Hand-over note after the visit to the SAR scanner maker

They build scanners that measure how much radio power a phone puts into a liquid-filled phantom, and sell them to test laboratories through dealers. They need an enclosed six-axis arm to carry their field probe, about 200 a year. It is a premium product: accuracy and trouble-free running come before price, but cost still counts.

What they need:
- Reach of at least 1300 mm from the turning axis to the tool face. Phantoms stand all round, so the base axis must cover the full circle.
- Payload 7 kg, its centre up to 100 mm ahead of the tool face and 50 mm off its axis.
- With the probe fitted, the wrist tilts at least 110° to one side and 100° to the other. The probe turns at least one full turn about itself.
- The probe tip returns to a point within 0.2 mm.
- A quarter turn of the base in 1 s, stretched and loaded. Otherwise slow scanning, for hours.
- At most 135 kg with the probe head.
- The arm is sealed to IP65, because phantom liquid gets spilled. The probe head stays dry.
- Leads run inside from foot to forearm.

What it must fit:
- Their table. From the turning axis, M12 bolts: one 143 mm in front, two 78 mm behind and 108 mm to each side. Ø10 pins: 50 mm behind, 112 mm to each side.
- Tool face to ISO 9409-1-50-4-M6.
- Their amplifier: two M4 threads 16 mm apart in its back, probe tip 448 mm beyond that face. Its readings leave by optical fibre; they want them at the arm's foot as RS-422.
- Their 400 V controller, whose cable ends in a size 16 B hood.

On our side: we are machine builders with a sand foundry and a machine shop. Our hobbing machine cuts cylindrical gears only, and 200 sets a year won't pay for dies.

**Design reasoning**

**What the arm has to hold**

The worst static case is the arm stretched level with 7 kg, its centre 100 mm beyond the flange. I choose 650 mm for the upper arm, 650 mm for the forearm, 100 mm from wrist to flange and a shoulder 50 mm ahead of axis 1. That reaches 1450 mm, and leaves some height for working over a phantom's rim.

I estimate 27 kg for the upper arm, 17 for the elbow, 12 for the forearm and 3 for the wrist. About axis 2 that is (27 × 0.3 + 17 × 0.65 + 12 × 1.0 + 3 × 1.3 + 7 × 1.5) × 9.81, or about 450 N m. Axis 3 sees about 120 N m. Axis 5 holds 7 × 9.81 × 0.206 = 14 N m, and about 15 with the hand's own weight.

The quarter turn in 1 s needs 6.3 rad/s² and a peak of 180°/s. With an estimated 60 kg m² about axis 1, that is 380 N m.

**One-sided arm, cast links**

The upper arm could be a fork round the elbow, or a single beam beside it. A fork needs a second cheek and bearing outside a forearm that is 170 mm wide at the wrist. I take the single beam. With the forearm unrolled, its side lies 135 mm from axis 1's plane and the beam's inner face 166 mm, so it folds past with 31 mm to spare, and axis 3 gets ±145°.

The five links are A356, sand-cast on cores and milled at their seats. Iron with the same walls would weigh 2.7 times as much, and axis 2 would have to carry it. Walls are mostly 5 to 8 mm, and flat sides have about 1.5° of draft. Taken as a plain 180 × 95 box with 8 mm walls, the beam sees about 8 MPa at axis 2's peak torque and 12 at axis 1's, which bends it the flat way: 20 in a corner, where even untreated A356 yields near 80. Its bevels and cover openings raise that, by how much has to be worked out; I expect stiffness and casting to govern, not strength. Four cast covers close the openings through which output bolts and cables are reached.

**Getting torque and cables through the same axis**

Leads have to pass through axes 1 to 4, so each of these has a steel tube in its centre. For axes 1 and 2 I could put a hollow motor in line with a 45:1 cycloidal reducer. It would need 450 / (45 × 0.86) = 11.6 N m continuously. A 20:42 gear pair ahead of the reducer brings the ratio to 94.5:1 and the need to 5.5 N m, and lets a solid motor stand 62 mm from the tube's axis. The motor is rated 7.5 N m. With an air gap 58 mm across and 90 mm long, that asks about 16 kPa of shear, reasonable for a closed motor. The joint gets 0.86 × 94.5 × 7.5 = 610 N m, or 553 if the whole train only manages 0.78.

The gear pair costs some play, but the reducer divides it: 0.06 mm of backlash at 42 mm radius, over 45, is 0.06 mm at the probe tip with the arm stretched. The gears are 16MnCr5, case-hardened and ground.

Axes 3 and 4 carry less, so hollow motors in line are enough, and they keep the elbow compact.

| Axis | Needed, N m | Rated, N m |
|---|---|---|
| 1 | 380 moving | 610 |
| 2 | 450 | 610 |
| 3 | 120 | 0.86 × 79 × 2.6 = 177 |
| 4 | under 20 | 0.75 × 50 × 0.9 = 34 |
| 5 | 18 | 0.51 × 45 × 0.9 = 21 |
| 6 | 3.4 | 0.48 × 45 × 0.9 = 19 |

Motor 3's rating asks 20 kPa of its short stack. At 16 kPa the joint still gets 140 N m.

The tubes have bores of 34, 34, 28 and 18 mm, lined with PTFE bushes at the mouths. A clamp grips the harness on each side of each of these axes, so the twist stays between clamps and no plug takes any. The tightest place is axis 3, with 0.3 mm between the outermost lead and the bush.

**The wrist**

A strain-wave drive in each cheek would mesh with almost no play. But one of axis 4's kind is 42 mm long, and a cheek has 51 mm from its inner boss to the outside of its cap, which leaves no room for a motor. So two motors stand side by side in the forearm, each with a worm driving a 45-tooth wheel in one cheek. The near wheel tilts the hand. The far one turns the flange through mitre gears, so the controller must correct axis 6 whenever axis 5 moves. Their reaction also adds axis 6's 3.4 N m to the 15 that axis 5 holds, which makes 18.

Our machine can't hob a throated wheel, so worm and wheel are bought as matched duplex sets. Moving such a worm along its axis changes the backlash, so a shim under each motor sets the play and resets it after wear. At 20 N m the worm pushes 20 / 0.034 = 590 N along its shaft, which a pair of angular-contact bearings takes. With one start its lead angle is 5.2°; at scanning speed, with friction near 0.08, its efficiency is tan 5.2° / tan 10.1° = 0.51. On axis 6 I allow for the mitre gears' loss too, and take 0.48.

The wrist's mounting face leans 22°. This shifts the swing toward the forearm's top: 140° there and 115° toward the underside, instead of 118° and 137°. With the measuring head on, the controller stops at 125°.

**A full circle with a stop**

A fixed stop and a dog use up part of the circle. On axis 1 the dog therefore pushes a trailing stop, which travels 15° each way along a track. Axes 2 and 3 have fixed blocks with polyurethane buffers. At axis 2's peak of 1524 N m the dowels, at 101 mm radius, take 15 kN. On two Ø8 pins that is 150 MPa, if they share it evenly.

**Making, sealing, assembling**

Motor housings, shafts, gear cases and tubes are turned, because bearing seats and pilots must run true and 200 sets suit bar work. Plates, brackets and gaskets are laser-cut. Reducers, stators, rotors, brakes, encoders, bearings and seals are bought.

Axial lip seals close the turning seams of axes 1 to 4, radial ones those of the wrist, foam gaskets squeezed from 2.4 to 1.5 mm close the covers, and a filter lets the arm breathe.

The motors and drives are built on the bench. Drive 1 goes into the base, the shoulder on top, then drive 2, upper arm, elbow with drives 3 and 4, forearm and wrist. Four of the shoulder's bolts are reached through plugged holes in its roof, the others through its cover opening. The interface board draws out with the connector plate. Motor 1 drops out through the floor, which means lifting the arm off a closed table.

A converter box on the forearm turns the fibres into RS-422, and an inner line takes that to the foot. An acetal adapter and an aluminium collar join the amplifier to the flange.

**Check against the brief**

- Reach 1300 mm: met, 1450.
- Full circle: met, ±180°. Only the low space behind the foot, where the cables leave, is kept clear by the controller.
- 7 kg payload: met on the torque sums above, on axis 5 only if its worm is efficient enough. With wrist motors of 0.64 N m, axis 5 would miss it at scanning speed, with 15 of the 18 N m. They are therefore rated 0.9 N m, for 0.51 × 45 × 0.9 = 21, which makes them 15 mm longer. The worm then needs an efficiency of at least 0.45, still to be tested. The longer motors' caps would reach 3 mm into a forearm cast for the short ones, so its sloping underside is 6 mm deeper there. The reducers' bearing loads are to be confirmed with their maker.
- Tilt 110° and 100°: met, 125° and 115°.
- Probe turn: the axis gives 540°. The fibres loop outside the wrist, and how they wind is to be tested.
- Tip within 0.2 mm: missed when a point is approached from both sides. The worm mesh has up to 0.010 mm of play at 33.75 mm radius, which is 0.17 mm at the tip, 588 mm away. The gears of axes 1 and 2 add about 0.06 each, and the reducers' own play comes on top. The controller therefore brings every axis to a point from the same side, which takes a short extra move. Approached from one side only: to be tested, cold and warm. Stretched, the cast links grow about 0.03 mm per degree, so 7 degrees use up the 0.2 mm, and the controller has to correct for that.
- Quarter turn in 1 s: met by the sum, 380 of 610 N m; to be tested.
- 135 kg: met, 121 kg estimated with the head.
- IP65: the arm itself is designed for it, to be tested. The converter box on the forearm misses it: like the head, it is for dry rooms. It must get a gasketed housing with sealed entries for fibres and coaxial lead, which will be bulkier but may grow only toward the elbow: ahead of it swings the measuring head, and its top, 113 mm from axis 4, passes the upper arm by 166 − 50 − 113 = 3 mm when rolled that way.
- Leads inside to the forearm: met.
- Table, tool face, amplifier and controller plug: met, made to the given sizes. The plug's four modules and 47 contacts have yet to be agreed with the buyer.
- RS-422 at the foot: provided, boards to be tested.
- Trouble-free running: not shown. The life of worms, reducers and twisting leads, ±270° on axis 4, has to be worked out and proved on a test arm.
- Cost: not costed; that needs quotes for the bought parts before release.

Weak spots still open: the buffers are meant for a run at 30°/s, ½ × 60 × 0.52² = 8 J, which their maker must confirm, not for a runaway at full speed, which is left to the speed monitor and the brakes. That monitor must be safety-rated and act so early that the brakes bring the arm down to 30°/s before the stops: how early has to be worked out. The model below doesn't have the converter's sealed box yet, and monitor and box hold up its release. Axes 4 to 6 have no hard stops, so the monitor must end their ranges too, before axis 4 tears its leads. The stops' dowels have play in their holes, so one may take more than its half, at worst 300 MPa, which is too much for soft pins: they are hardened. The 2 kW motors hold 7.5 N m only up to 267 rad/s, about 160°/s at the joint; at the quarter turn's 180°/s they still give 6.7, or about 545 N m at the joint, for the 380 needed.

design.py (build123d, millimetres) builds the pieces and their assembly, and ends with product, the parts list, where each made piece names the folder of its shop programs. Its other words: bodies: what moves as one, the first standing still; joins: how the copies of a body hold; joints: a tree, each at 0 in the pose drawn; stops: copies that meet at the end of a range; couples: gears, screws, belts and cables; followers: pushed along until they touch; cables: drawn only; order: each copy with the way it comes from, and how far; show: about six seconds of the product at work; stands: false if it is held, hung or bolted down; mounted: what a wall, door or bench holds; yearly: how many are made in a year; spec: the ratings, loads, sizes and flows of such a product; drives: what moves each axis; tools: tool points with their payload; tolerances: datums, sizes and fits that matter, by piece. Part 1 of 6:

FILE: design.py
"""Enclosed six-axis arm with a field probe, for SAR scanning.

Each link has x forward, y toward the upper arm's side and z along it, as with the arm pointing straight up.
Each drive has z along its axis, from its seat in the casting toward its output.
"""
import math
from bisect import bisect
from functools import cache
from typing import NamedTuple

from build123d import *


# ---------------------------------------------------------------- axes
SHOULDER_HEIGHT, SHOULDER_OFFSET = 478, 50
ARM_LENGTH, FOREARM_OFFSET, FOREARM_LENGTH, FLANGE_DISTANCE = 650, 50, 650, 100
WRIST_LEAN = 22  # the wrist's mounting face against the forearm
POSE = (0, -2.5, 123.5, 0, -59.5, 0)
RANGES = ((-180, 180), (-130, 147.5), (-145, 145), (-270, 270), (-115, 140), (-270, 270))
SPEEDS = (330, 350, 410, 540, 475, 760)

# ---------------------------------------------------------------- shop sizes
FIT, DRIVE_FIT = 0.04, 0.15  # off the shaft's diameter: at spigots and bonded seats; at the drives' flanges in the castings
CLOSE_FIT, CASE_FIT = 0.01, 0.03  # at the pilots that set two gears' centres: the motor's, in a bored hole; the reducer's, in its ground gear case
PRESS = 0.012  # a bearing's outer ring in its seat (K7); half of it on a journal, and on the ground seat of a gear or trunnion (k5)
CUP_PRESS = 0.03  # a drawn-cup needle bearing in aluminium
LEAD_IN, SEAL_LEAD_IN = 0.5, 20  # a chamfer; the angle of the cone on a shaft that enters a seal's lip
DRAFT = 1.5
SEAM = 1.5  # between two links, and under a cover
FOAM, LIMITERS = 2.4, {4: 7, 5: 8}  # a gasket's free thickness; by thread, the diameter of the rings in it that the screws bear on
SHIM = 0.5  # behind a bearing's outer ring, and under the nose; chosen at assembly from a set in steps of 0.02, to suit the measured rings and seat
WAVE = (2, 0.8)  # the spring behind a motor's rear bearing: fitted height, and how much higher it is when free
WAVES = {47: (0.5, 4), 58: (0.6, 5), 42: (0.5, 4), 26: (0.35, 3)}  # by its seat: the strip's thickness, waves; they press with 127, 103, 69 and 53 N
RACEWAY = (0.5, 1)  # in a ball bearing's inner ring: depth, half width
SPOT_FACE = 2  # depth of a machined seat in a cast face
RING_CORD, RING_GROOVE = 2, (3, 1.5)  # O-rings; width and depth of their grooves in a face
PITCH = {2: 0.4, 2.5: 0.45, 3: 0.5, 4: 0.7, 5: 0.8, 6: 1, 8: 1.25, 10: 1.5}
CLEARANCE = {2: 2.4, 2.5: 2.9, 3: 3.4, 4: 4.5, 5: 5.5, 6: 6.6, 8: 9, 10: 11, 12: 13.5}
SOCKET_HEADS = {2: (3.8, 1.5), 2.5: (4.5, 2), 3: (5.5, 2.5), 4: (7, 3), 5: (8.5, 4), 6: (10, 5), 8: (13, 6), 10: (16, 8)}  # ISO 4762: head, key
BUTTON_HEADS = {3: (5.7, 1.65, 2), 4: (7.6, 2.2, 2.5), 5: (9.5, 2.75, 3), 6: (10.5, 3.3, 4)}  # ISO 7380: head, height, key
WASHERS = {6: (6.4, 12, 1.6), 8: (8.4, 16, 1.6), 10: (10.5, 20, 2)}  # ISO 7089: bore, outside, thickness
SCREW_PLUGS = {10: (1, 8, 14, 5), 14: (1.5, 10, 19, 6)}  # DIN 908: pitch, length, head, key
PORT_PLUGS = {5: (0.8, 6, 2.5), 8: (1, 8, 4)}  # without a head, ISO 4026 and DIN 906: pitch, length, key
TERMINALS = {3: (6, 3, 9), 5: (10, 4.8, 16)}  # DIN 46234: eye, barrel, the barrel's end
TERMINAL_SHEET = 0.8
EARTH_TAB, EARTH_SCREW = (12, 16), (5, 10)  # in each casting, for the bonding wires: width, thickness; thread, length
ZERO_MARK, NUB = (4, 6), (14, 2.5)  # notches that a gauge pin lines up: diameter, length; the nubs that carry them on axes 2 and 3: diameter, height


class Bearing(NamedTuple):
    name: str
    bore: float
    outside: float
    width: float

    seat = property(lambda b: b.outside - PRESS)
    journal = property(lambda b: b.bore + PRESS / 2)

    @property
    def shoulder(self):
        """The bore of a housing's shoulder, which touches the outer ring only."""
        return round(self.outside - (self.outside - self.bore) / 4)


class Motor(NamedTuple):
    name: str
    outside: float
    stator: float
    stack: float
    turns: float  # the winding's overhang
    rotor: float
    seat: float  # of the magnet ring on the shaft
    bore: float
    bearing: Bearing
    seal: tuple  # outside, width
    face: float  # the housing's front wall, ahead of its seat
    brake: tuple  # length, holding torque
    cap: float
    tie: tuple  # thread, length
    pack: int  # shield, brake and cap are turned by so much against the flange
    apart: int  # the angle from the power socket to the encoder's
    sleeve: float  # over the three phase leads
    torque: float
    watts: int
    grams: tuple  # stator, rotor, brake, its disc, encoder, its disc
    thrust: Bearing = None  # a pair of these in front, in place of one bearing
    nest: float = 0  # a boss on the shield carries the rear bearing so far in under the end turns

    shoulder = property(lambda m: -RETAINER[1] - 2 * m.thrust.width if m.thrust else m.face - m.seal[1] - BEARING_LIP - m.bearing.width)  # behind the front bearing
    wall = property(lambda m: m.shoulder - (0 if m.bore else SHIM + BEARING_LIP))
    stack_front = property(lambda m: m.wall - WINDING_GAP - m.turns)
    shield_front = property(lambda m: m.stack_front - m.stack - m.turns - WINDING_GAP)
    rear_shoulder = property(lambda m: m.shield_front + m.nest)  # before the rear bearing
    housing_end = property(lambda m: m.shield_front - MOTOR_PILOT)
    shield_end = property(lambda m: m.housing_end + m.nest - m.bearing.width)
    brake_end = property(lambda m: m.shield_end - m.brake[0])
    cap_end = property(lambda m: m.brake_end - m.cap)
    lead_hole = property(lambda m: m.sleeve + 1)
    lead_radius = property(lambda m: max(m.stator / 2 - 6, m.bearing.outside / 2 + m.lead_hole))
    drive_d = property(lambda m: m.bearing.bore - 1)
    flats = property(lambda m: m.bearing.bore - 3)
    encoder_seat = property(lambda m: m.bearing.bore - 4)


class Drive(NamedTuple):
    name: str
    motor: Motor
    ratio: int
    mount: float  # gear case or motor flange, between casting and reducer
    flange: tuple  # diameter, thickness
    body: float
    length: float
    output: float
    bolts: tuple  # circle, count, thread, length
    output_bolts: tuple  # circle, count, thread, length
    web: float  # of the link that it carries
    way: float  # through that web
    dowel: tuple  # diameter; length of the one through the mount
    tube: tuple  # outside, bore
    bearing: tuple  # crossed rollers: bore, outside, width
    disc: float  # thickness of a cycloid disc; half the depth of a flexspline
    pins: tuple  # ring pins: circle, diameter, eccentricity
    cam: float
    carrier: tuple  # output pins: circle, diameter
    grams: tuple  # case, output, input, disc, bearing ring
    sunk: float = 0  # the bolts' heads lie so deep in the flange, and leave its top to the stops

    face = property(lambda d: d.mount + d.length)
    bearing_from = property(lambda d: 2 * d.disc + 3)
    bore = property(lambda d: d.tube[0] + 2)
    bolt_face = property(lambda d: d.output_bolts[0] + WASHERS[d.output_bolts[2]][1] + 2)


class Stop(NamedTuple):
    angle: float  # round the drive's axis, of the bolt that holds it
    bolt: float  # length
    ends: tuple  # the range that it ends
    buffer: tuple  # diameter, length, thread, its length
    buffer_angle: float  # from the stop's middle


# ---------------------------------------------------------------- motors and drives
BEARING_LIP, WINDING_GAP, MOTOR_PILOT, CAP_WALL, CAP_EARTH_ANGLE = 2, 1, 2, 3, 120
END_CAP = (0.6, 0.2)  # insulates the end turns from housing and shield: its wall, its play to each side
COILS, POLES, TIE_SCREWS = 12, 10, 4
M23, M12, M8 = (20, 25, 38, 34), (12, 16, 24, 20), (8, 11, 15, 13)  # angled sockets: thread, body, height, reach of the outlet
M23_PLUG, M23_THREAD = (28, 56), (23, 10)  # diameter, length
SIDE_SOCKETS = 14  # in the main motor's cap, from its back
B6204, B6809, B6806, B6000 = Bearing("6204", 20, 47, 14), Bearing("6809", 45, 58, 7), Bearing("6806", 30, 42, 7), Bearing("6000", 10, 26, 8)
B6712, B6902, B6005 = Bearing("6712", 60, 75, 7), Bearing("6902", 15, 28, 7), Bearing("6005", 25, 47, 12)
B7200, HK0608 = Bearing("7200", 10, 30, 9), Bearing("HK0608", 6, 10, 8)
MAIN_MOTOR = Motor("Main", 90, 79, 90, 6, 58, 27, 0, B6204, (47, 7), 12, (24, 15), 28, (3, 70), 45, -90, 5, 7.5, 2000, (1750, 1380, 950, 35, 14, 22), nest=6)
ELBOW_MOTOR = Motor("Elbow", 114, 102, 20, 7, 64, 48, 34, B6809, (55, 5), 12, (18, 5.2), 16, (3, 50), 0, 90, 4.5, 2.6, 1000, (950, 210, 950, 60, 20, 36))
ROLL_MOTOR = Motor("Roll", 82, 70, 16, 5, 44, 33, 23, B6806, (40, 5), 12, (13, 1.8), 16, (3, 45), -45, -90, 3.5, 0.9, 400, (360, 75, 360, 28, 10, 15))
WRIST_MOTOR = Motor("Wrist", 52, 43, 51, 4, 26, 13, 0, B6000, (24, 5), 0, (14, 0.5), 18, (2.5, 50), 0, -90, 3.5, 0.9, 280, (353, 149, 180, 8, 4, 4), B7200)
MAIN_DRIVE = Drive("Main", MAIN_MOTOR, 45, 40, (220, 24), 184, 60, 140, (202, 12, 8, 70), (108, 8, 10, 30), 16, 76, (8, 55), (38, 34), (130, 170, 20), 11,
                   (160, 7, 1.2), 64, (108, 16), (4700, 3700, 520, 1150, 720), 9)
ELBOW_DRIVE = Drive("Elbow", ELBOW_MOTOR, 79, 16, (156, 14), 128, 50, 100, (143, 8, 6, 35), (74, 8, 8, 25), 12, 46, (6, 28), (32, 28), (90, 116, 15), 9,
                    (110, 3, 0.5), 54, (82, 10), (1700, 1500, 260, 420, 240), 7)
ROLL_DRIVE = Drive("Roll", ROLL_MOTOR, 50, 16, (110, 12), 90, 42, 76, (100, 8, 5, 40), (60, 4, 6, 20), 10, 44, (4, 24), (21, 18), (50, 80, 13), 7.5,
                   (), 62, (), (780, 430, 200, 0, 150))
BORE_SEALS = {ELBOW_DRIVE: (32, 42, 4), ROLL_DRIVE: (21, 29, 4)}  # in the reducer's input, on the cable tube
TUBE_BUSH = (0.5, 8, 3)  # in each end of a tube: wall, depth, height of its rounded collar
DOWEL_SLOT = 1  # a reducer's case and output are centred by pilots, so each dowel that clocks them lies in a radial slot, so much longer than wide
STOP_DOWEL_PLAY = 0.3  # in the reducer's flange; a stop's dowels bear its load, and don't locate it
REDUCER_PILOT, OUTPUT_PILOT, SKIRT_GAP, SKIRT_RELIEF = 3.5, 3, 3, 2  # a cast skirt is relieved by so much more where the stops sweep it
ROLL_BOLT_ANGLES = (60, 120, 240, 300)  # on axis 4's output, where the driver passes the forearm's window
TUBE_FLANGE = (10, 3)  # wider than the tube, thickness
WEATHER_SEAT = (12, 4)  # of the lip seal between two links: wider than the drive's flange, depth
# End stops. The controller's safe speed monitor holds each axis under 30 degrees a second in the last degrees of its range, and drops the brakes beyond it.
# The buffers take that run, under 9 J with the arm stretched and loaded. After their stroke the dog lands on metal, and two dowels take the drive's peak torque:
# 15 kN on axes 1 and 2, 150 MPa in shear; 6.2 kN on axis 3, 110 MPa.
STOP_HEIGHT, STOP_PLATE, STOP_FLOOR, BUFFER_HEIGHT = 31, 13, 5, 22.5  # the plate's ends are the hard shoulders; the floor lies under the bolt's head
OVERTRAVEL, DOG_GAP, BUFFER_STROKE = 2, 2.5, 0.25  # degrees past each end of the range; between the cast dog and what it passes; of a buffer's length
STOPS = {MAIN_DRIVE: Stop(240, 85, RANGES[1], (18, 30, 6, 8), 20), ELBOW_DRIVE: Stop(90, 50, RANGES[2], (14, 20, 5, 7), 19)}
# Axis 1 turns a whole circle, so its dog pushes a trailing stop along a track, to a post with a step at each end.
TRACK_ANGLE, TRACK_HALF, TRACK_BOLT, TRACK_DOWELS = 105, 70, 45, (55, 65)  # its middle on the drive; degrees to each side of that
TRACK_WALL, TRACK_POST, TRACK_CORNER, TRACK_PLAY = (3, 6), 20, 3.5, 0.4  # thickness, height; height; radius; to each side of the trailing stop
TRAILER_TRAVEL, TRAILER_WIDTH, TRAILER_BUFFER = 15, 24, STOPS[ELBOW_DRIVE].buffer  # degrees each way; of its upstand
TRAILER_LENGTH, TRAILER_HEIGHT, TRAILER_STROKE = 36, TRACK_POST + 0.5, 0.4  # of its body, over which the dog passes; of a buffer's length
GEAR_MODULE, PINION_TEETH, CENTRE_TEETH, GEAR_BACKLASH = 2, 20, 42, 0.06  # case-hardened, with ground flanks
MOTOR_OFFSET = GEAR_MODULE * (PINION_TEETH + CENTRE_TEETH) / 2
CASE_FLOOR, PINION_FROM, PINION_WIDTH, PINION_BORE, CENTRE_WIDTH = 12, 13, 18, 18, 16
MAIN_SPIGOT, MAIN_SCREW_CIRCLE, MAIN_LUG = 56, 101, (13, 6)  # lug: diameter, thickness
CENTRE_SCREWS, CENTRE_HUB, CENTRE_PILOT = (56, 6, 5), 72, 48
TUBE_SEAL = (50, 7)
# Oil. Axis 1 is filled through one port in its reducer's output, the other being the vent, until a dipstick finds the oil 25 down, in the rollers' middle;
# it drains through the gear case. Axis 2 has filler, level plug and drain in the gear case. With the upper arm upright, axis 3 has its filler above and its
# level port beside the tube, and is emptied by suction. With the forearm level, axis 4 has a drain below and a filler at the oil's level.
CASE_PORTS = (82, (0, 180, 258))  # in the gear case's floor: radius; drain, filler and level, in degrees from straight down on axis 2
OUTPUT_PORTS, PORT_BORE, PORT_CHANNEL = {MAIN_DRIVE: (31, (90, 180)), ELBOW_DRIVE: (41, (180, 270))}, (7, 3), 2  # radius, angles; down, across; behind the output
ROLL_PORTS = (15, (22.5, 112.5))  # in the side of axis 4's reducer: height, angles
OIL_HOLES = (144, 12, 8)  # in the main reducer's back, from the gear case: circle, count, diameter
PINION_KEY, MITRE_KEY = (6, 14), (5, 12)  # DIN 6885 A: width, length
WASHER = 2  # thickness, at the ends of keyed shafts
NOSE_LENGTH = 10  # of a hollow motor shaft in its reducer
MAIN_RING = 62  # bore of the O-ring under the main motor's flange
CIRCLIP, CIRCLIP_GROOVE = (1.75, 4.4, 6.4), (49.5, 1.85)  # DIN 472 47 x 1.75, before the main motor's front bearing: thickness, back, lugs; diameter, width
WRIST_SPIGOT, WRIST_MOTOR_FLANGE, WRIST_SCREW_CIRCLE = (30, 10), (70, 6), 63
RETAINER, RETAINER_SCREWS, RETAINER_NIP = (48, 5), (39, 4), 0.02  # diameter, thickness; the shim sets the thrust pair so much above the retainer's floor
LOCKNUT, LOCKNUT_SLOTS = (10, 0.75, 18, 13.5, 4), (3, 2)  # DIN 981 KM0, on the thrust pair's inner rings: thread, pitch, outside, face, height; width, depth
THREAD_RELIEF, WORM_SHOULDER, WORM_SEAL_AT = (8.8, 1.2), -0.5, 5  # diameter, width; where the thread ends and the worm begins; floor of the seal's seat
SHAFT_RING_GROOVE, SPIGOT_RING_AT = (2.8, 1.55), 5  # width and depth of an O-ring's groove in a spigot
WRIST_NOSE, WORM_PIN = (8, 20), (3, 14, 15)  # diameter, end; pin, its length, its place

# ---------------------------------------------------------------- base
BASE_D, COLUMN_D, BASE_STEP, BASE_HEIGHT, BASE_RELIEF, BASE_WALL = 248, 242, 208, 243, 4, 8
AXIS_1_SEAT, SEAT_RING = 200, 25
BASE_RIB, BASE_RIB_ANGLES = (7, 102), (50, 90, -50, -90)  # thickness, inner radius
REAR_FOOT = (6, -95, 125, 42)  # from, to, half width, height
FOOT_ROWS = [(0, 88, 166), (36, 88, 166), (72, 70, 151), (150, 40, 120)]  # front foot: height, half width at its root, nose
FOOT_HOLES, FOOT_POCKET = ((143, 0), (-78, 108), (-78, -108)), 24
FACET_ANGLE, FACET_DISTANCE, FACET_TOP = 126, 118, 150  # room for the rear bolts' heads
STOP_PAD = (133, 26, 150, 236)  # reach, half width, from, to
FOOT_BLEND, PAD_BLEND, LUG_BLEND = 8, 6, 15  # at the roots of the front foot, of the pad above it, and of the shoulder's lug
PANEL_FACE, PANEL_SIZE, PANEL_HEIGHT, PANEL_THICKNESS = -108, (124, 164), 102, 5
PANEL_WINDOW, PANEL_SCREWS = (96, 132), [(u, v) for u in (55, -55) for v in (74, 35, -35, -74)]
MAIN_PLUG, MAIN_FLANGE, MAIN_PLUG_WINDOW, MAIN_PLUG_SCREWS = (93.5, 43, 69), (113, 43, 5), (86, 35), (103, 32)  # Han 16 B
MAIN_PLUG_AT = (0, 6)
USER_PLUGS, AIR_PLUG, EARTH_STUD = ((22, 58), (-22, 58)), (14, -46), (-36, -34)
FLOOR_D, FLOOR_THICKNESS, FLOOR_SEAT, FLOOR_OPENING = 204, 3, 8, 172
FLOOR_AT, FLOOR_SCREWS = 23, (188, 6)  # the opening lies under motor 1, which drops out through it
BASE_DOWELS, BASE_DOWEL = ((-50, 112), (-50, -112)), (10, 12)  # H7, in the rear feet, for the table's pins
BASE_EARTH = (-37, 38, 14)  # in the connector window: across, up, under the face
BOARD_SIZE, BOARD_AT, BOARD_SCREWS, BOARD_POSTS = (64, 96), 57, (54, 86), 8  # its middle lies so far behind the connector plate
BOARD_THICKNESS, HEADER_TOP = 1.6, 6.5
BRACKET_SHEET = 3  # and the inside radius of its bend
SHELF, SHELF_LEG, SHELF_HEIGHT, SHELF_STUDS = (106, 68), (-5, 30, 25), 41, ((3, 15), (22, 15))  # leg: from y, to y, height
ANCHOR, ANCHOR_LEG, ANCHOR_SCREWS, ANCHOR_CLAMP = (30, 32), (-16, 16, 58), ((19, 9), (19, -9)), 35  # holds the harness behind drives 1 and 2
ENCODER_HEADERS = ((18, 35), (18, 7), (18, 21), (18, -35), (18, -7), (18, -21))  # of axes 1 to 6 on the interface board
TRUNK_HEADER, USER_HEADER, PANEL_HEADERS = (-24, 12), (6, -21), ((-6, -40), (-6, 40))
BEND, SIGNAL_D, EARTH_D = 3.8, 4.5, 3.5  # a cable's bend radius, in diameters; diameters of the signal leads and the bonding wires
# By axis: the power lead's diameter; its radius and angle in the harness; the encoder cable's angle
LANES = {2: (7, 10.6, 180, 0), 3: (6, 10.2, 120, 60), 4: (5, 10.2, 240, 300), 5: (5, 4.4, 144, 72), 6: (5, 4.4, 216, 288)}

# ---------------------------------------------------------------- shoulder
SHOULDER_WALL, DRUM_D, DRUM_FACE, DRUM_END, DRUM_EDGE = 7, 244, 150, 0, 60
HEAD_ROWS = [(240, 0, 0, 121), (330, 0, 0, 121), (400, 4, 3, 120), (460, 14, 9, 114), (510, 26, 18, 99), (550, 38, 32, 73), (576, 46, 50, 36)]  # height, centre, radius
LUG_ROWS = [(240, 84, 140), (278, 84, 140), (302, 62, 118)]  # height, half width at its root, nose
AXIS_2_SEAT, MOTOR_2_ANGLE = 106, 148  # the motor lies behind the cover's opening
SHOULDER_SEAM_AT, SHOULDER_SEAM_YAW, SHOULDER_SEAM_RISE = (8, -58, 462), -10, 30
SHOULDER_COVER_SCREWS = ((16, 115), (-82, -8), (-16, -106), (75, 18))
ACCESS_SEATS, ACCESS_PLUG, ACCESS_BOSS = (576, 590, 565, 524), 14, (26, 12)  # plugged holes over four bolts of axis 1, for the driver
SHOULDER_EARTH = (-22, 72, -45)  # in the cover's opening: place and heading
SHOULDER_ANCHOR, SHOULDER_ANCHOR_LEG, SHOULDER_ANCHOR_SCREWS = (39, 18), (-9, 9, 36), ((21, 0), (33, 0))  # holds the harness above axis 1
SHOULDER_ANCHOR_ANGLE, SHOULDER_CLAMP = 270, 28  # under the cover's opening; its clamp's screw above the web

# ---------------------------------------------------------------- upper arm
ARM_INNER, ARM_WIDEST, ARM_WALL, ARM_BEVEL = 166, 180, 8, 14
ARM_ROWS = [  # along the arm, half width, where the side ends, half width of the outer face, its place, the shoulder's bulge
    (0, 126, 238, 84, 279, 10), (24, 126, 238, 85, 279, 10), (70, 123, 236, 88, 279, 7), (115, 118, 234, 88, 279, 2), (197, 109, 230, 81, 272, 1),
            (280, 101, 226, 74, 268, 1),
    (360, 94, 223, 68, 263, 1), (440, 90, 223, 65, 261, 1), (540, 90, 221, 66, 259, 1), (566, 90, 221, 65, 261, 2), (596, 91, 223, 62, 268, 6),
            (626, 92, 226, 60, 268, 10), (650, 92, 226, 60, 268, 10)]
COVER_SLOPE, LOWER_SEAM_AT, UPPER_SEAM_AT, COVER_RIM, COVER_WALL, COVER_LAND = 16, 255, 251, 3.5, 5, 11
LOWER_SCREWS, UPPER_SCREWS = ((74, -69), (-74, -69), (0, 118)), ((49, -35), (-49, -35), (0, 75))
LOWER_OPENING, UPPER_OPENING = 144, 102
LOWER_HOLLOW, UPPER_HOLLOW = (208, 186, 84, (0, 25)), (142, 126, 58, (0, 21))  # of the covers: length, width, corners, middle
COVER_SCREW, COVER_SEAT, COVER_SPOT_FACE, COVER_DIMPLE = (5, 12), 4, (13, 2), (17, 30)  # spot face: diameter, depth; dimple: floor, slope
DIMPLE_TAILS, END_DIMPLE, ARM_EDGE = 52, 24, 8  # the upper arm's dimples run out in two points, at this slope; that of its end dimples; the outer face's blend
COVER_BOSS = (13, 15)  # under each cover screw: diameter, depth
ARM_RIB, ARM_RIB_X, ARM_RIB_TOP, ARM_CROSS_RIBS = 6, 36, 198, (230, 340, 450)
CLAMP_PLACES, CLAMP_RING, SMALL_RING, CLAMP_HEIGHT = (64, 45), 29, 15, 24  # of the harness clamps, from each axis; their bores; their middles
SEAM_TAB_DEPTH = 8  # of the earth screws' seats, under the seams of shoulder and elbow

# ---------------------------------------------------------------- elbow
ELBOW_D, ELBOW_FACE, ELBOW_WALL, NECK_ROOT, NECK_D, NECK_END = 176, 103.5, 6, 164, 136, 158
AXIS_3_SEAT, AXIS_4_SEAT, SMALL_SEAT_RING = 84, 146, 20
ELBOW_SEAM_AT, ELBOW_SEAM_ANGLE = 38, 35
ELBOW_COVER_SCREWS = ((0, 71), (61, -35), (-61, -35))
ELBOW_EARTH = (44, 30, 215)  # in the cover's opening: place and heading
ELBOW_ANCHOR, ELBOW_ANCHOR_LEG, ELBOW_ANCHOR_SCREWS = (22, 44), (-22, 22, 52, -50, 20), ((14, 15), (14, -15))  # on motor 3's cap
ELBOW_CLAMPS, ELBOW_SLANT = ((0, 30), (-32, 43)), 42  # the screws of its clamps, for axes 3 and 4; the wrist's leads rise so steeply past the cap

# ---------------------------------------------------------------- forearm
FOREARM_FLANGE = 16
FOREARM_ROWS = [  # along the axis, lean, half width, top, underside, upper bevel (across, down), lower bevel (across, up), blend
    (152, 0, 67, 67, 67, 39, 39, 39, 39, 30), (240, 0, 65, 65, 65, 38, 38, 38, 38, 30), (310, 6, 68, 61, 64, 39, 28, 38, 36, 22),
    (385, 15, 77, 57, 66, 42, 17, 30, 27, 8), (425, 20, 83, 63, 73, 45, 17, 21, 18, 6),
    (455, 22, 85, 65, 74, 45, 17, 11, 9, 4), (535, 22, 85, 62, 49, 43, 16, 8, 7, 4), (560, 22, 85, 64, 42, 18, 12, 8, 7, 4),
    (584, 22, 85, 65, 37, 13, 11, 8, 7, 4)]
FOREARM_ROOM_ROWS = [  # the core stays 3 clear of the wrist's motors
    (200, 0, 60, 60, 60, 35, 35, 35, 35, 28), (240, 0, 59, 59, 59, 35, 35, 35, 35, 28), (310, 6, 62, 52, 58, 36, 25, 35, 33, 20),
    (385, 15, 71, 43, 60, 28, 8, 28, 25, 8), (425, 20, 78, 44, 68, 27, 6, 19, 16, 6),
    (455, 22, 80, 47, 69, 27, 6, 9, 7, 4), (535, 22, 80, 52, 43, 31, 10, 6, 5, 4), (570, 22, 80, 54, 33, 24, 10, 6, 5, 4)]
FOREARM_WINDOW, MOTOR_POCKET = (-44, -2), (1.5, 4.5)  # cast between the wrist's motors: from, to; milled round each: play, corners
JOINT_CORD, JOINT_GROOVE, JOINT_LANDS = 1.5, (2, 1.15), (2.5, 5)  # the wrist's O-ring; its groove; from its middle to a milled edge, to a cast one
FOREARM_EARTH, FOREARM_CLAMP = (-10, 8), (-44, 20)  # in the window: place, depth; under the converter: place, depth of its boss
BLANKING_SCREWS = ((250, 0, 62), (350, 20, 60), (350, -20, 60))  # along, across, height of the seat
BLANKING_BOSS = (16, 30)  # under the front pair: diameter, slope
BOX_AT, BOX_LEAN, BOX_SIZE, BOX_EDGE = (-54, 0, 458), 5, (110, 70, 54), 12
BOX_SHEET, BOX_END, BOX_TRAY, BOX_FLOOR = 1.5, 3, 20, 4
BOX_BOSS = (12, 14)  # under each of its screws: diameter, depth
BOX_SCREWS, BOX_LEAD, HOOD_SCREWS, END_SCREWS = (76, 36), (-20, 0), ((-31, 15), (31, 9)), ((28, 10), (-28, 10))
TIE_D, TIE_SPOTS = 6, ((20, 47), (-20, 47))  # two rods join the end plates under the hood
CONVERTER_BOARD, CONVERTER_SCREWS, CONVERTER_POSTS = (100, 52), (56, 38), 18
OPTICAL_PORT, OPTICAL_WINDOW, COAX_PORT = 14, (21, 9), (14, 39)
MODULE_AT, MODULE_SIZE, MODULE_PITCH, FERRULE = 40, (17, 10, 7.6), 10.16, (3.8, 9)  # Versatile Link: the duplex plug goes straight into both
COAX_SOCKET = (14, -9)  # on the converter's board

# ---------------------------------------------------------------- wrist
WRIST_FACE, WRIST_FLANGE, WRIST_TOP, WRIST_BOTTOM, WRIST_HALF = 70, 12.5, -93, 20, 85
CHEEK_D, CHEEK_IN, CHEEK_OUT, CHEEK_BOSS, CAP_BOSS, INNER_BOSS = 115, 37, 70, 76, 110, (84, 29)
UPPER_WRIST_SCREW, LOWER_WRIST_SCREW, WRIST_LUG = (-78, 68), (14.5, 66), 15
WRIST_DOWEL, WRIST_DOWEL_ZONE = (-78, 44), 0.02  # its place; the position tolerance of its holes
WRIST_CAP, WRIST_CAP_SCREWS, WRIST_POCKET, WRIST_CORE = (104, 4), (92, 37), 76, 58
WRIST_PLUG_AT, WRIST_PLUG_BOSS = (-49, -37), (23, 3)  # the oil plug's boss: diameter, height
WORM_MODULE, WHEEL_TEETH, WORM_D, WORM_THREAD, WHEEL_WIDTH, WORM_Y = 1.5, 45, 16.5, (-14, 10.5), 12, 50
WORM_SHANK, WORM_NECK, WORM_BORE, WORM_TIP = 15, 12, (21, 12.5), 15
# The worms are duplex: 1 along the axis changes the backlash by 0.02. A shim under each motor, from a set in steps of 0.2, sets and later resets it.
# It is set at the wheel's tightest place. The wheel's run-out on its ground pilot, 0.005, and the needles' play add 0.006 at most: 0.17 at the probe's tip.
WORM_SHIM, WORM_BACKLASH, NEEDLE_PLAY = 2, 0.004, 0.006  # the worm's tip is ground to suit its fitted bearing
WHEEL_BORE, WHEEL_SCREWS, WHEEL_HUB, WHEEL_RECESS, WHEEL_DOWEL = 18, (28, 6), 38, (40, 2), (5, 10)
TRUNNION_SEAT, TRUNNION_FLANGE, TRUNNION_SCREWS, TRUNNION_PILOT, TRUNNION_SEAL = 33.5, (63, 2.5), 52, (44, 2), (60, 70, 4)
HUB_D, HUB_FLAT, HUB_END, HUB_BORE, NOSE_D, NOSE_END, NOSE_PILOT = 68, 27.5, 43.5, 44, 70, 92, (51, 3)
NOSE_SCREWS, NOSE_SCREW_SEAT = (56, 18), -9
NOSE_BEARINGS, NOSE_SEAL = (41, 69), (35, 47, 7)
MITRE_MODULE, MITRE_TEETH, MITRE_FACE, MITRE_BORE, MITRE_FRONT, MITRE_BACK = 2, 20, 8, 15, 15, 30
MITRE_BACKLASH, MITRE_SHRINK, NOSE_PRELOAD = 0.02, 0.02, 0.02  # set by the nose's shim; off the gears' bores; beyond the bearings' play
OUTBOARD_BEARING = 61
FLANGE_D, FLANGE_THICKNESS, FLANGE_RECESS, FLANGE_CIRCLE = 63, 7.5, (31.5, 6), 50  # ISO 9409-1-50-4-M6
FLANGE_SWING = round(math.hypot(FLANGE_DISTANCE, FLANGE_D / 2)) + 2  # the castings stay so far from the wrist's centre, where the flange's rim passes

# ---------------------------------------------------------------- tool
# While the measuring head is fitted, the controller ends axis 5 at 125 degrees toward the converter.
COLLAR_THICKNESS, COLLAR_STUB, ADAPTER_D, ADAPTER_END, ADAPTER_SCREW_AT = 9, (28, 17), 45, 40, 18
ADAPTER_SCREWS, ADAPTER_ANGLES, INDEX_ANGLE, INDEX_SIZE = (16, 2), (90, 210, 330), 150, (18, 14, 8)
UNIT_THICKNESS, UNIT_WIDTH, UNIT_SHOULDER, UNIT_END = 46, 96, 90, 194
NUT_D, NUT_END, PROBE_D, PROBE_TIP, PROBE_END = 37, 231, 12, 2.5, 488


# ================================================================ helpers
def sin(angle):
    return math.sin(math.radians(angle))


def cos(angle):
    return math.cos(math.radians(angle))


def tan(angle):
    return math.tan(math.radians(angle))


def polar(radius, angle):
    return radius * cos(angle), radius * sin(angle)


def circle_of(diameter, count, first=0):
    return [polar(diameter / 2, first + k * 360 / count) for k in range(count)]


def corners_of(length, width):
    return [(i * length / 2, j * width / 2) for i, j in ((1, 1), (-1, 1), (-1, -1), (1, -1))]


def facing(way, x=0, y=0, z=0):
    """The plane through a point that looks along an axis: "+Y", "-Z"."""
    normal = [float(way[0] + "1") * (way[1] == axis) for axis in "XYZ"]
    return Plane((x, y, z), x_dir=(0, 1, 0) if way[1] == "X" else (1, 0, 0), z_dir=normal)


def radial(angle, radius, z):
    """The plane that touches a cylinder about z, and looks outward."""
    return Plane((*polar(radius, angle), z), x_dir=(0, 0, 1), z_dir=(*polar(1, angle), 0))


def turned_over(plane):
    return Plane(plane.origin, x_dir=plane.x_dir, z_dir=-plane.z_dir)


def lead_in(profile, size=LEAD_IN):
    """The outline (r, z) with a chamfer at each outside corner."""
    points, out = [Vector(*p) for p in profile], []
    sense = sum(a.cross(b).Z for a, b in zip(points, points[1:] + points[:1]))
    for k, p in enumerate(points):
        a, b = points[k - 1] - p, points[(k + 1) % len(points)] - p
        square = abs(a.normalized().dot(b.normalized())) < 0.1
        back = min(size, round(0.4 * a.length, 1), round(0.4 * b.length, 1))
        outside = p.X > 0 and square and back > 0.1 and b.cross(a).Z * sense > 0
        out += [p + a.normalized() * back, p + b.normalized() * back] if outside else [p]
    return [(round(p.X, 4), round(p.Y, 4)) for p in out]


def seal_cone(d, under, end):
    """The start of an outline (r, z) at a shaft's lower end, which is so much under its size."""
    return [((d - under) / 2, end), (d / 2, round(end + under / 2 / tan(SEAL_LEAD_IN), 1))]


def outline(corners):
    """A face through (u, v) or (u, v, radius)."""
    wire = Wire.make_polygon([c[:2] for c in corners])
    for c in corners:
        if len(c) > 2 and c[2]:
            wire = wire.fillet_2d(c[2], [wire.vertices().sort_by_distance((*c[:2], 0))[0]])
    return Face(wire)


def blended(corners):
    """A face through (u, v, setback), each corner blended over its setback; lofts well, as its edges are always the same."""
    points, edges, bends = [Vector(u, v) for u, v, _ in corners], [], []
    for k, p in enumerate(points):
        a, b = points[k - 1] - p, points[(k + 1) % len(points)] - p
        back = min(corners[k][2], 0.485 * a.length, 0.485 * b.length)
        bends.append((p + a.normalized() * back, p, p + b.normalized() * back))
    for bend, following in zip(bends, bends[1:] + bends[:1]):
        if bend[0] != bend[2]:
            edges.append(Edge.make_bezier(*bend))
        edges.append(Edge.make_line(bend[2], following[0]))
    return Face(Wire(edges))


def both_sides(half):
    """An outline that is symmetric about its u axis, from the half where v is positive."""
    return [*half, *((u, -v, *rest) for u, v, *rest in half[::-1] if v)]


def even(rows, step):
    """Rows at even steps, on curves that pass through the given ones and never overshoot them."""
    rates = [[(v - u) / (b[0] - a[0]) for u, v in zip(a, b)] for a, b in zip(rows, rows[1:])]
    slopes = [rates[0], *([2 * p * q / (p + q) if p * q > 0 else 0 for p, q in zip(a, b)] for a, b in zip(rates, rates[1:])), rates[-1]]
    count, out = round((rows[-1][0] - rows[0][0]) / step), []
    for i in range(count + 1):
        s = rows[0][0] + (rows[-1][0] - rows[0][0]) * i / count
        k = min(bisect([r[0] for r in rows], s) - 1, len(rows) - 2)
        h = rows[k + 1][0] - rows[k][0]
        t = (s - rows[k][0]) / h
        out.append([(1 + 2 * t) * (1 - t) ** 2 * a + t * (1 - t) ** 2 * h * p + t * t * (3 - 2 * t) * b + t * t * (t - 1) * h * q
                    for a, b, p, q in zip(rows[k], rows[k + 1], slopes[k], slopes[k + 1])])
    return out


def turned(profile, on=Plane.XY, mode=Mode.ADD):
    """Revolves (r, z) or (r, z, radius) about the plane's normal."""
    revolve(on.location * Rot(90, 0, 0) * outline(profile), Axis(on.origin, on.z_dir), mode=mode)


def ring_profile(bore, outside, z0, z1):
    return [(bore / 2, z0), (outside / 2, z0), (outside / 2, z1), (bore / 2, z1)]


def rod(d, z0, z1, on=Plane.XY, mode=Mode.ADD):
    turned(ring_profile(0, d, z0, z1), on, mode)


def prism(face, z0, z1, on=Plane.XY, mode=Mode.ADD):
    extrude(on.location * Pos(0, 0, z0) * face, z1 - z0, dir=on.z_dir, mode=mode)


def rectangle(length, width, radius=0, at=(0, 0)):
    return outline([(at[0] + x, at[1] + y, radius) for x, y in corners_of(length, width)])


def disc(d, at=(0, 0)):
    return Pos(*at) * Face(Wire.make_circle(d / 2))


def slot(length, width, at=(0, 0), angle=0):
    a, r = (length - width) / 2, width / 2
    edges = [Edge.make_line((-a, -r), (a, -r)), Edge.make_three_point_arc((a, -r), (a + r, 0), (a, r)), Edge.make_line((a, r), (-a, r)),
             Edge.make_three_point_arc((-a, r), (-a - r, 0), (-a, -r))]
    return Pos(*at) * Rot(0, 0, angle) * Face(Wire(edges))


def sector(inner, outer, half):
    """A piece of a ring between two radii, so many degrees to each side of +x."""
    inside, outside = ([polar(r, k * half) for k in (-1, 0, 1)] for r in (inner, outer))
    return Face(Wire([Edge.make_three_point_arc(*outside), Edge.make_line(outside[2], inside[2]), Edge.make_three_point_arc(*inside[::-1]),
                      Edge.make_line(inside[0], outside[0])]))


def cut_at(plane, keep):
    split(bisect_by=plane, keep=keep)


class Holes(NamedTuple):
    """A pattern of holes, which go down from a plane."""
    label: str
    on: Plane
    spots: list
    d: float
    depth: float
    kind: str = "through"  # or blind, reamed, reamed through, tapped, tapped through, flat
    pitch: float = 0

    lead = property(lambda h: h.pitch or PITCH[h.d])
    drill = property(lambda h: round(h.d - h.lead + 0.001, 2 if h.d < 3 else 1) if "tapped" in h.kind else round(h.d - 0.2, 1) if "reamed" in h.kind else h.d)
    drill_depth = property(lambda h: h.depth + (3 * h.lead if h.kind == "tapped" else 1.5 if h.kind == "reamed" else 0))

    def threads(self):
        at = lambda x, y, z: tuple(round(v, 3) for v in self.on.from_local_coords((x, y, z)))
        return [{"male": False, "d": self.d, "pitch": self.lead, "from": at(x, y, 0), "to": at(x, y, -self.depth)} for x, y in self.spots]


def clear(label, on, spots, thread, depth):
    return Holes(label, on, spots, CLEARANCE[thread], depth)


def drill(*patterns):
    for h in patterns:
        r, core = h.d / 2, h.drill / 2
        if "through" in h.kind or h.kind == "flat":
            end = [(r, -h.depth), (0, -h.depth)]
        else:
            end = [*([(r, -h.depth), (core, -h.depth)] if core < r else []), (core, -h.drill_depth), (0, -h.drill_depth - core * tan(20))]
        tool = Solid.revolve(Rot(90, 0, 0) * outline([(0, 0), (r, 0), *end]), 360, Axis.Z)
        add([h.on.location * Pos(x, y) * tool for x, y in h.spots], mode=Mode.SUBTRACT)


def gear_outline(module, teeth, backlash, helix=0):
    """Involute teeth of 20 degrees, the first on +x."""
    pitch = module * teeth / 2 / cos(helix)
    pressure = math.atan(tan(20) / cos(helix))
    base, root, tip = pitch * math.cos(pressure), pitch - 1.25 * module, pitch + module
    involute = lambda a: math.tan(a) - a
    half = lambda r: math.degrees((math.pi / 2 - backlash / module / 2) / teeth + involute(pressure) - involute(math.acos(min(base / r, 1))))
    radii, edges = [max(root, base) + (tip - max(root, base)) * f for f in (0, 0.4, 1)], []
    for k in range(teeth):
        middle = k * 360 / teeth
        up, down = ([polar(r, middle + side * half(r)) for r in radii] for side in (-1, 1))
        feet = [polar(root, middle + a) for a in (-half(root), half(root), 360 / teeth - half(root))]
        edges += [Edge.make_three_point_arc(*up), Edge.make_three_point_arc(up[2], polar(tip, middle), down[2]), Edge.make_three_point_arc(*down[::-1]),
                  Edge.make_line(feet[1], feet[2])]
        if base > root:
            edges += [Edge.make_line(feet[0], up[0]), Edge.make_line(down[0], feet[1])]
    return Face(Wire(edges))


def oval(d, span, lug):
    """A flange for two screws, which lie on the y axis."""
    slope = math.degrees(math.asin((d - lug) / span))
    (x0, y0), x1, y1 = polar(d / 2, slope), lug / 2 * cos(slope), span / 2 + lug / 2 * sin(slope)
    half = [Edge.make_three_point_arc((x0, -y0), (d / 2, 0), (x0, y0)), Edge.make_line((x0, y0), (x1, y1)),
            Edge.make_three_point_arc((x1, y1), (0, (span + lug) / 2), (-x1, y1)), Edge.make_line((-x1, y1), (-x0, y0))]
    return Face(Wire([*half, *(Rot(0, 0, 180) * edge for edge in half)]))


def two_flats(d, across):
    x, y = math.sqrt(d * d - across * across) / 2, across / 2
    return Face(Wire([Edge.make_line((-x, -y), (x, -y)), Edge.make_three_point_arc((x, -y), (d / 2, 0), (x, y)), Edge.make_line((x, y), (-x, y)),
                      Edge.make_three_point_arc((-x, y), (-d / 2, 0), (-x, -y))]))


def mill_flats(d, across, z0, z1):
    for side in (1, -1):
        prism(rectangle(d, d - across, at=(0, side * d / 2)), z0, z1, mode=Mode.SUBTRACT)


def keyseat(key, d, z):
    """The plane of a keyseat's floor on the +x side of a shaft, and its outline."""
    return facing("+X", d / 2 - 0.6 * key[0], 0, z), slot(key[1], key[0], angle=90)


def mill_keyseat(key, d, z):
    floor, shape = keyseat(key, d, z)
    prism(shape, 0, key[0], floor, Mode.SUBTRACT)


def keyway_depth(key, d):
    return d / 2 + 0.4 * key[0] + 0.3


def broach_keyway(key, d, z0, z1):
    prism(rectangle(keyway_depth(key, d), key[0], at=(keyway_depth(key, d) / 2, 0)), z0, z1, mode=Mode.SUBTRACT)


def turned_piece(profile, *holes):
    with BuildPart() as part:
        turned(profile)
        drill(*holes)
    return part.part


def plate(face, thickness, *holes):
    with BuildPart() as part:
        prism(face, 0, thickness)
        drill(*holes)
    return part.part


BRACKET_FOOT, BRACKET_LEG, BEND_END = Plane.XY.offset(BRACKET_SHEET), facing("+X", BRACKET_SHEET), 2 * BRACKET_SHEET


def bracket(size, leg, *holes):
    """A bent angle: its foot lies on z = 0, its leg against x = 0. The leg may have a wing, out to a y and up from a z."""
    (length, width), (y0, y1, height, *wing), t = size, leg, BRACKET_SHEET
    with BuildPart() as part:
        prism(rectangle(length - BEND_END, width, at=((length + BEND_END) / 2, 0)), 0, t)
        prism(outline([(length, 0), (length, t), (t, t, t), (t, height), (0, height), (0, 0, BEND_END)]), -y1, -y0, Plane.XZ)
        if wing:
            prism(outline([wing, (y0, wing[1]), (y0, height), (wing[0], height)]), 0, t, Plane.YZ)
        drill(*holes)
    return part.part


# ================================================================ seats of the drives
# A casting's body and room take "stock": with it they are the raw casting, without it the machined one.
AXIS_1 = Plane.XY.offset(AXIS_1_SEAT)
AXIS_2 = Plane(facing("+Y", SHOULDER_OFFSET, AXIS_2_SEAT, SHOULDER_HEIGHT).location * Rot(0, 0, MOTOR_2_ANGLE))
AXIS_3 = facing("+Y", y=AXIS_3_SEAT)
AXIS_4 = Plane.XY.offset(AXIS_4_SEAT)
AXIS_2_IN_ARM = facing("+Y", y=AXIS_2_SEAT)
AXIS_3_IN_ARM = facing("+Y", y=FOREARM_OFFSET + AXIS_3_SEAT, z=ARM_LENGTH)


def bolt_spots(d):
    """The main drive has none where the motor leaves no metal for it."""
    return circle_of(*d.bolts[:2])[d is MAIN_DRIVE:]


def dowel_spot(d):
    return [polar(d.bolts[0] / 2, 180 + 180 / d.bolts[1])]


def output_spots(d):
    if d is ROLL_DRIVE:
        return [polar(d.output_bolts[0] / 2, angle) for angle in ROLL_BOLT_ANGLES]
    return circle_of(*d.output_bolts[:2], 180 / d.output_bolts[1])


def output_dowel_spot(d):
    return [(d.output_bolts[0] / 2, 0)]


def port_spots(d):
    radius, angles = OUTPUT_PORTS[d]
    return [polar(radius, angle) for angle in angles]


def seat_opening(d):
    return d.body - 4 if d is MAIN_DRIVE else d.motor.outside + 5


def seat_room(d, on, ring, mouth, stock):
    """The bore for a drive's flange, the seat of the lip seal, and the way for the motor through the ring that the drive is bolted to."""
    bore, opening = d.flange[0] / 2 - stock, seat_opening(d) / 2
    rebate, floor = bore + WEATHER_SEAT[0] / 2, mouth - WEATHER_SEAT[1]
    edge = [(bore, mouth + 10)] if stock else [(bore, floor - 1), (bore + 1, floor), (rebate, floor), (rebate, mouth + 10)]
    turned([(0, -ring - 8), (opening, -ring - 8), (opening, stock), (bore, stock), *edge, (0, mouth + 10)], on)
    if d is MAIN_DRIVE:
        prism(Pos(MOTOR_OFFSET, 0) * oval(d.motor.outside + 4, MAIN_SCREW_CIRCLE, MAIN_LUG[0] + 4), -ring - 8, stock + 1, on)

def seat_holes(d, on):
    longest = STOPS[d].bolt - STOP_FLOOR if d in STOPS else d.bolts[3]
    return [Holes("drive bolts", on, bolt_spots(d), d.bolts[2], longest - d.mount - d.flange[1] + 2, "tapped"),
            Holes("drive dowel", on, dowel_spot(d), d.dowel[0], d.dowel[0] + 1, "reamed")]


def skirt_room(d, on, mouth, stock):
    """What a link leaves free round the reducer that carries it: skirt, pilot and cable way. The web is machined over the reducer's body only."""
    skirt, web, pilot, way = d.flange[0] / 2 + SKIRT_GAP, d.face - OUTPUT_PILOT, d.output / 2, d.way / 2 - stock
    seat = [(d.body / 2, web), (d.body / 2, web - stock), (way, web - stock)] if stock else [(pilot + LEAD_IN, web), (pilot, web + LEAD_IN), (pilot, d.face),
                                                                                            (way, d.face)]
    wide, roof = skirt + SKIRT_RELIEF, web + SKIRT_RELIEF
    room = [(skirt, mouth + 2), (wide, mouth + 6), (wide, roof), (d.body / 2 + 1, roof), (d.body / 2 + 1, web)] if d in STOPS else [(skirt, web)]
    turned([(0, mouth - 10), (skirt, mouth - 10), *room, *seat, (way, d.face + d.web + 8), (0, d.face + d.web + 8)], on)


def web_top(d, on):
    """The web's inner face as it is cast; the bolts' seats are machined in it."""
    return on.offset(d.face + d.web + SPOT_FACE)


def back_face(d, on, stock):
    """One seat for all the bolts, cut from behind through the cable way."""
    if not stock:
        rod(d.bolt_face, -SPOT_FACE, 1, web_top(d, on))


def web_holes(d, on):
    seat = turned_over(on.offset(d.face))
    ports = [clear("way to the oil ports", seat, [(x, -y) for x, y in port_spots(d)], 8, d.web + SPOT_FACE)] if d is ELBOW_DRIVE else []
    return [clear("output bolts", seat, output_spots(d), d.output_bolts[2], d.web + SPOT_FACE), *ports,
            Holes("dowel", seat, output_dowel_spot(d), d.dowel[0], d.dowel[0], "reamed")]


def buffer_seats(d):
    """Where a stop's two buffers stand on its upstand, whose middle lies on +x; each looks along the dog's path."""
    (across, length, *_), angle = STOPS[d].buffer, STOPS[d].buffer_angle
    return [Plane(Rot(0, 0, side * angle) * facing(way, d.body / 2 + 0.7 + across / 2, -side * length / 2, BUFFER_HEIGHT).location)
            for side, way in ((1, "+Y"), (-1, "-Y"))]


def between(face, planes):
    """What lies behind the planes, of a face."""
    for plane in planes:
        face = face.split(plane, Keep.BOTTOM)
    return face


def trailer_faces(apart):
    """Two parallel faces of the trailing stop: the ends of its body, where the buffers stand back to back, or those of its upstand, which the dog meets."""
    across = TRAILER_BUFFER[0]
    return [facing(way, MAIN_DRIVE.body / 2 + across / 2 - 1, side * apart / 2, TRACK_WALL[1] + across / 2 + 0.3) for side, way in ((1, "+Y"), (-1, "-Y"))]


TRAILER_SEATS, TRAILER_FLANKS = trailer_faces(TRAILER_LENGTH), trailer_faces(TRAILER_WIDTH)


def swung(planes, angle, ahead=0):
    """A pair of planes, each moved ahead, then swung outward about the axis."""
    return [Plane(Rot(0, 0, side * angle) * plane.offset(ahead).location) for side, plane in zip((1, -1), planes)]


def hard_shoulders(d, seats, length):
    """Where the face that met a buffer stands after the buffer's stroke."""
    return swung(seats, -math.degrees(BUFFER_STROKE * length / (d.bolts[0] / 2)), length)


def leave_dog(d, on, angle, flanks, over=0):
    """A lug in a link's skirt. It meets each of two faces squarely, and passes over what stands so high on the reducer's flange."""
    lug = between(sector(d.body / 2 + DOG_GAP, d.flange[0] / 2 + SKIRT_GAP + SKIRT_RELIEF + 1, 30), map(turned_over, flanks))
    prism(Rot(0, 0, angle) * lug, d.mount + d.flange[1] + over + DOG_GAP, d.face, on, Mode.SUBTRACT)


def leave_earth_tab(on):
    """The seat of a casting's earth screw; it reaches out from the wall along x."""
    width, thickness = EARTH_TAB
    prism(slot(3 * width, width, at=(-width, 0)), -thickness, SPOT_FACE, on, Mode.SUBTRACT)


def earth_holes(on):
    return [Holes("earth seat", on.offset(SPOT_FACE), [(0, 0)], EARTH_TAB[0] + 3, SPOT_FACE, "flat"),
            Holes("earth screw", on, [(0, 0)], EARTH_SCREW[0], EARTH_SCREW[1] + 1, "tapped")]


def zero_mark(rim, spot):
    """A notch in a link's rim, cut in one set-up with its dowel's hole. With the axis at zero, a gauge pin lies in both links' notches."""
    return Holes("zero mark", rim, [spot], *ZERO_MARK, "flat")


def add_nub(rim, radius):
    """A flat dome at the +x side of a rim, which cuts it off."""
    across, height = NUB
    turned([(0, -3), (across / 2 + 3, -3), (across / 2 - 2, height, 3), (0, height)], Plane(rim.location * radial(0, radius, -2).location))


# ================================================================ base
PANEL = facing("-X", PANEL_FACE, 0, PANEL_HEIGHT).rotated((180, 0, 0))
FLOOR = facing("-Z", FLOOR_AT, 0, FLOOR_SEAT)
EARTH_1 = Plane(PANEL.location * Pos(*BASE_EARTH[:2], -BASE_EARTH[2]))
BASE_HOLES = {"floor": [Holes("floor plate", FLOOR, circle_of(*FLOOR_SCREWS, 30), 4, 7, "tapped"),
                        clear("M12 foot bolts", facing("-Z"), FOOT_HOLES, 12, REAR_FOOT[3] + 2),
                        Holes("locating pins", facing("-Z"), BASE_DOWELS, *BASE_DOWEL, "reamed")],
              "top": [*seat_holes(MAIN_DRIVE, AXIS_1), zero_mark(Plane.XY.offset(BASE_HEIGHT), (0, -COLUMN_D / 2))],
              "rear": [Holes("connector plate", PANEL, PANEL_SCREWS, 4, 8, "tapped"), *earth_holes(EARTH_1)]}


def panel_window():
    return rectangle(*PANEL_WINDOW, 10, at=(0, 2))


def nose_outline(root, half, nose):
    return blended(both_sides([(nose + 3, 0, 14), (nose - 3, 24, 14), (root, half, 0)]))


def blend_root(part, radius, above):
    """Rounds the line along which the last feature met the body, above a height."""
    fillet(part.edges(Select.NEW).filter_by(lambda edge: edge.center().Z > above), radius)


def drafted_block(corners, half):
    """An outline (x, z) that runs to each side of the parting at y = 0, with draft."""
    for way in (1, -1):
        extrude(Plane.XZ.location * outline(corners), half, dir=(0, way, 0), taper=DRAFT)


def cut_facets(distance, z0):
    for angle in (FACET_ANGLE, -FACET_ANGLE):
        facet = outline([(distance, z0), (distance + 22, z0), (distance + 22, FACET_TOP + 55), (distance, FACET_TOP, 60)])
        prism(facet, -60, 60, Plane(Rot(0, 0, angle) * Plane.XZ.location), Mode.SUBTRACT)


@cache
def base_body(stock=0):
    (front, rear, half, height), (reach, pad, low, high), top = REAR_FOOT, STOP_PAD, BASE_HEIGHT + stock
    with BuildPart() as rear_feet:
        drafted_block([(front + 3, -10), (front + 3, height + 3), (rear - 3, height + 3), (rear - 3, -10)], half)
        prism(rectangle(240, 2 * half + 0.02, 18, at=(rear + 120, 0)), -stock, 2 * height, mode=Mode.INTERSECT)
    with BuildPart() as part:
        turned([(0, -stock), (BASE_D / 2, -stock), (BASE_D / 2, BASE_STEP, 6), (COLUMN_D / 2, BASE_STEP + 5, 6), (COLUMN_D / 2, top), (0, top)],
               Plane.XY.rotated((0, 0, 180)))
        cut_facets(FACET_DISTANCE, height - 6)
        panel_top = PANEL_HEIGHT + PANEL_SIZE[1] / 2 + 4
        prism(rectangle(60, 160, at=(PANEL_FACE - stock - 30, 0)), -10, panel_top, mode=Mode.SUBTRACT)
        prism(rectangle(40, PANEL_SIZE[0] + 4, at=(PANEL_FACE - stock + 20, 0)), -stock, panel_top)
        add(rear_feet.part)
        loft([Pos(0, 0, z or -stock) * nose_outline(60, *row) for z, *row in FOOT_ROWS], ruled=True)
        blend_root(part, FOOT_BLEND, BASE_RELIEF)
        loft([Pos(x, 0, (low + high) / 2) * Plane.YZ.location * rectangle(2 * pad + grow, high - low + grow / 4, 8)
              for x, grow in ((reach, -8), (reach - 20, 12))])
        blend_root(part, PAD_BLEND, BASE_RELIEF)
        prism(slot(2 * FOOT_POCKET, FOOT_POCKET, at=(FOOT_HOLES[0][0] + FOOT_POCKET / 2, 0)), height + 14, FACET_TOP - 10, mode=Mode.SUBTRACT)
        rod(FOOT_POCKET, height, height + 14, facing("+Z", *FOOT_HOLES[0]), Mode.SUBTRACT)
        for side in (1, -1):  # the underside is relieved between the three feet
            prism(outline([(front, side * 140), (front, 0), (140, 0), (140, side * 26), (170, side * 60), (120, side * 140)]), -10, BASE_RELIEF,
                  mode=Mode.SUBTRACT)
    return part.part


@cache
def base_room(stock=0):
    inside, ledge = BASE_D / 2 - BASE_WALL, FLOOR_SEAT + 12
    with BuildPart() as part:
        turned([(0, ledge), (inside, ledge, 5), (inside, AXIS_1_SEAT - SEAT_RING, 5), (0, AXIS_1_SEAT - SEAT_RING)])
        cut_facets(FACET_DISTANCE - BASE_WALL, 0)
        prism(rectangle(60, 200, at=(PANEL_FACE + 12 - 30, 0)), 0, BASE_HEIGHT, mode=Mode.SUBTRACT)
        for angle in BASE_RIB_ANGLES:
            prism(Rot(0, 0, angle) * rectangle(40, BASE_RIB[0], 3, at=(BASE_RIB[1] + 20, 0)), 0, BASE_HEIGHT, mode=Mode.SUBTRACT)
        rod(FLOOR_OPENING, -10, ledge + 1, facing("+Z", FLOOR_AT))
        rod(FLOOR_D + 1 - 2 * stock, -10, FLOOR_SEAT - stock, facing("+Z", FLOOR_AT))
        prism(panel_window(), -30, 10, PANEL)
        leave_earth_tab(EARTH_1)
        seat_room(MAIN_DRIVE, AXIS_1, SEAT_RING, BASE_HEIGHT - AXIS_1_SEAT, stock)
    return part.part


def casting(body, room, holes):
    with BuildPart() as part:
        add(body)
        add(room, mode=Mode.SUBTRACT)
        for patterns in holes.values():
            drill(*patterns)
    return part.part


def make_base():
    return casting(base_body(), base_room(), BASE_HOLES)


def panel_outline():
    return rectangle(*PANEL_SIZE, 5) - rectangle(*MAIN_PLUG_WINDOW, 2, MAIN_PLUG_AT)


PANEL_TOP = Plane.XY.offset(PANEL_THICKNESS)
MAIN_PLUG_SPOTS = [(MAIN_PLUG_AT[0] + x, MAIN_PLUG_AT[1] + y) for x, y in corners_of(*MAIN_PLUG_SCREWS)]
PANEL_HOLES = [clear("screws", PANEL_TOP, PANEL_SCREWS, 4, PANEL_THICKNESS), clear("earth stud", PANEL_TOP, [EARTH_STUD], 5, PANEL_THICKNESS)]
PANEL_FITS = [Holes("sockets", PANEL_TOP, [*USER_PLUGS, AIR_PLUG], 12, PANEL_THICKNESS, "tapped through", 1),
              Holes("clinch studs", PANEL_TOP, [(-y, SHELF_HEIGHT + z - PANEL_HEIGHT) for y, z in SHELF_STUDS], 4, PANEL_THICKNESS, "reamed through"),
              Holes("main socket", PANEL_TOP, MAIN_PLUG_SPOTS, 4, PANEL_THICKNESS, "tapped through")]


def make_connector_plate():
    return plate(panel_outline(), PANEL_THICKNESS, *PANEL_HOLES, *PANEL_FITS)


FLOOR_HOLES = clear("screws", Plane.XY.offset(FLOOR_THICKNESS), circle_of(*FLOOR_SCREWS, 30), 4, FLOOR_THICKNESS)


def make_floor_plate():
    return plate(disc(FLOOR_D), FLOOR_THICKNESS, FLOOR_HOLES)


SHELF_HOLES = [Holes("standoffs", BRACKET_FOOT, [(BOARD_AT + y, x) for x, y in corners_of(*BOARD_SCREWS)], 4.2, BRACKET_SHEET, "reamed through"),
               clear("studs", BRACKET_LEG, SHELF_STUDS, 4, BRACKET_SHEET)]
ANCHOR_HOLES = [clear("screws", BRACKET_FOOT, ANCHOR_SCREWS, 5, BRACKET_SHEET), clear("harness clamp", BRACKET_LEG, [(0, ANCHOR_CLAMP)], 4, BRACKET_SHEET)]
SHOULDER_ANCHOR_HOLES = [clear("screws", BRACKET_FOOT, SHOULDER_ANCHOR_SCREWS, 5, BRACKET_SHEET),
                         clear("harness clamp", BRACKET_LEG, [(0, SHOULDER_CLAMP)], 4, BRACKET_SHEET)]
ELBOW_ANCHOR_HOLES = [clear("screws", BRACKET_FOOT, ELBOW_ANCHOR_SCREWS, 4, BRACKET_SHEET), clear("harness clamps", BRACKET_LEG, ELBOW_CLAMPS, 4, BRACKET_SHEET)]


def make_board_shelf():
    return bracket(SHELF, SHELF_LEG, *SHELF_HOLES)


def make_harness_anchor():
    return bracket(ANCHOR, ANCHOR_LEG, *ANCHOR_HOLES)


def make_shoulder_anchor():
    return bracket(SHOULDER_ANCHOR, SHOULDER_ANCHOR_LEG, *SHOULDER_ANCHOR_HOLES)


def make_elbow_anchor():
    return bracket(ELBOW_ANCHOR, ELBOW_ANCHOR_LEG, *ELBOW_ANCHOR_HOLES)


def make_interface_board():
    return plate(rectangle(*BOARD_SIZE), BOARD_THICKNESS, Holes("screws", Plane.XY.offset(BOARD_THICKNESS), corners_of(*BOARD_SCREWS), 3.2, BOARD_THICKNESS))
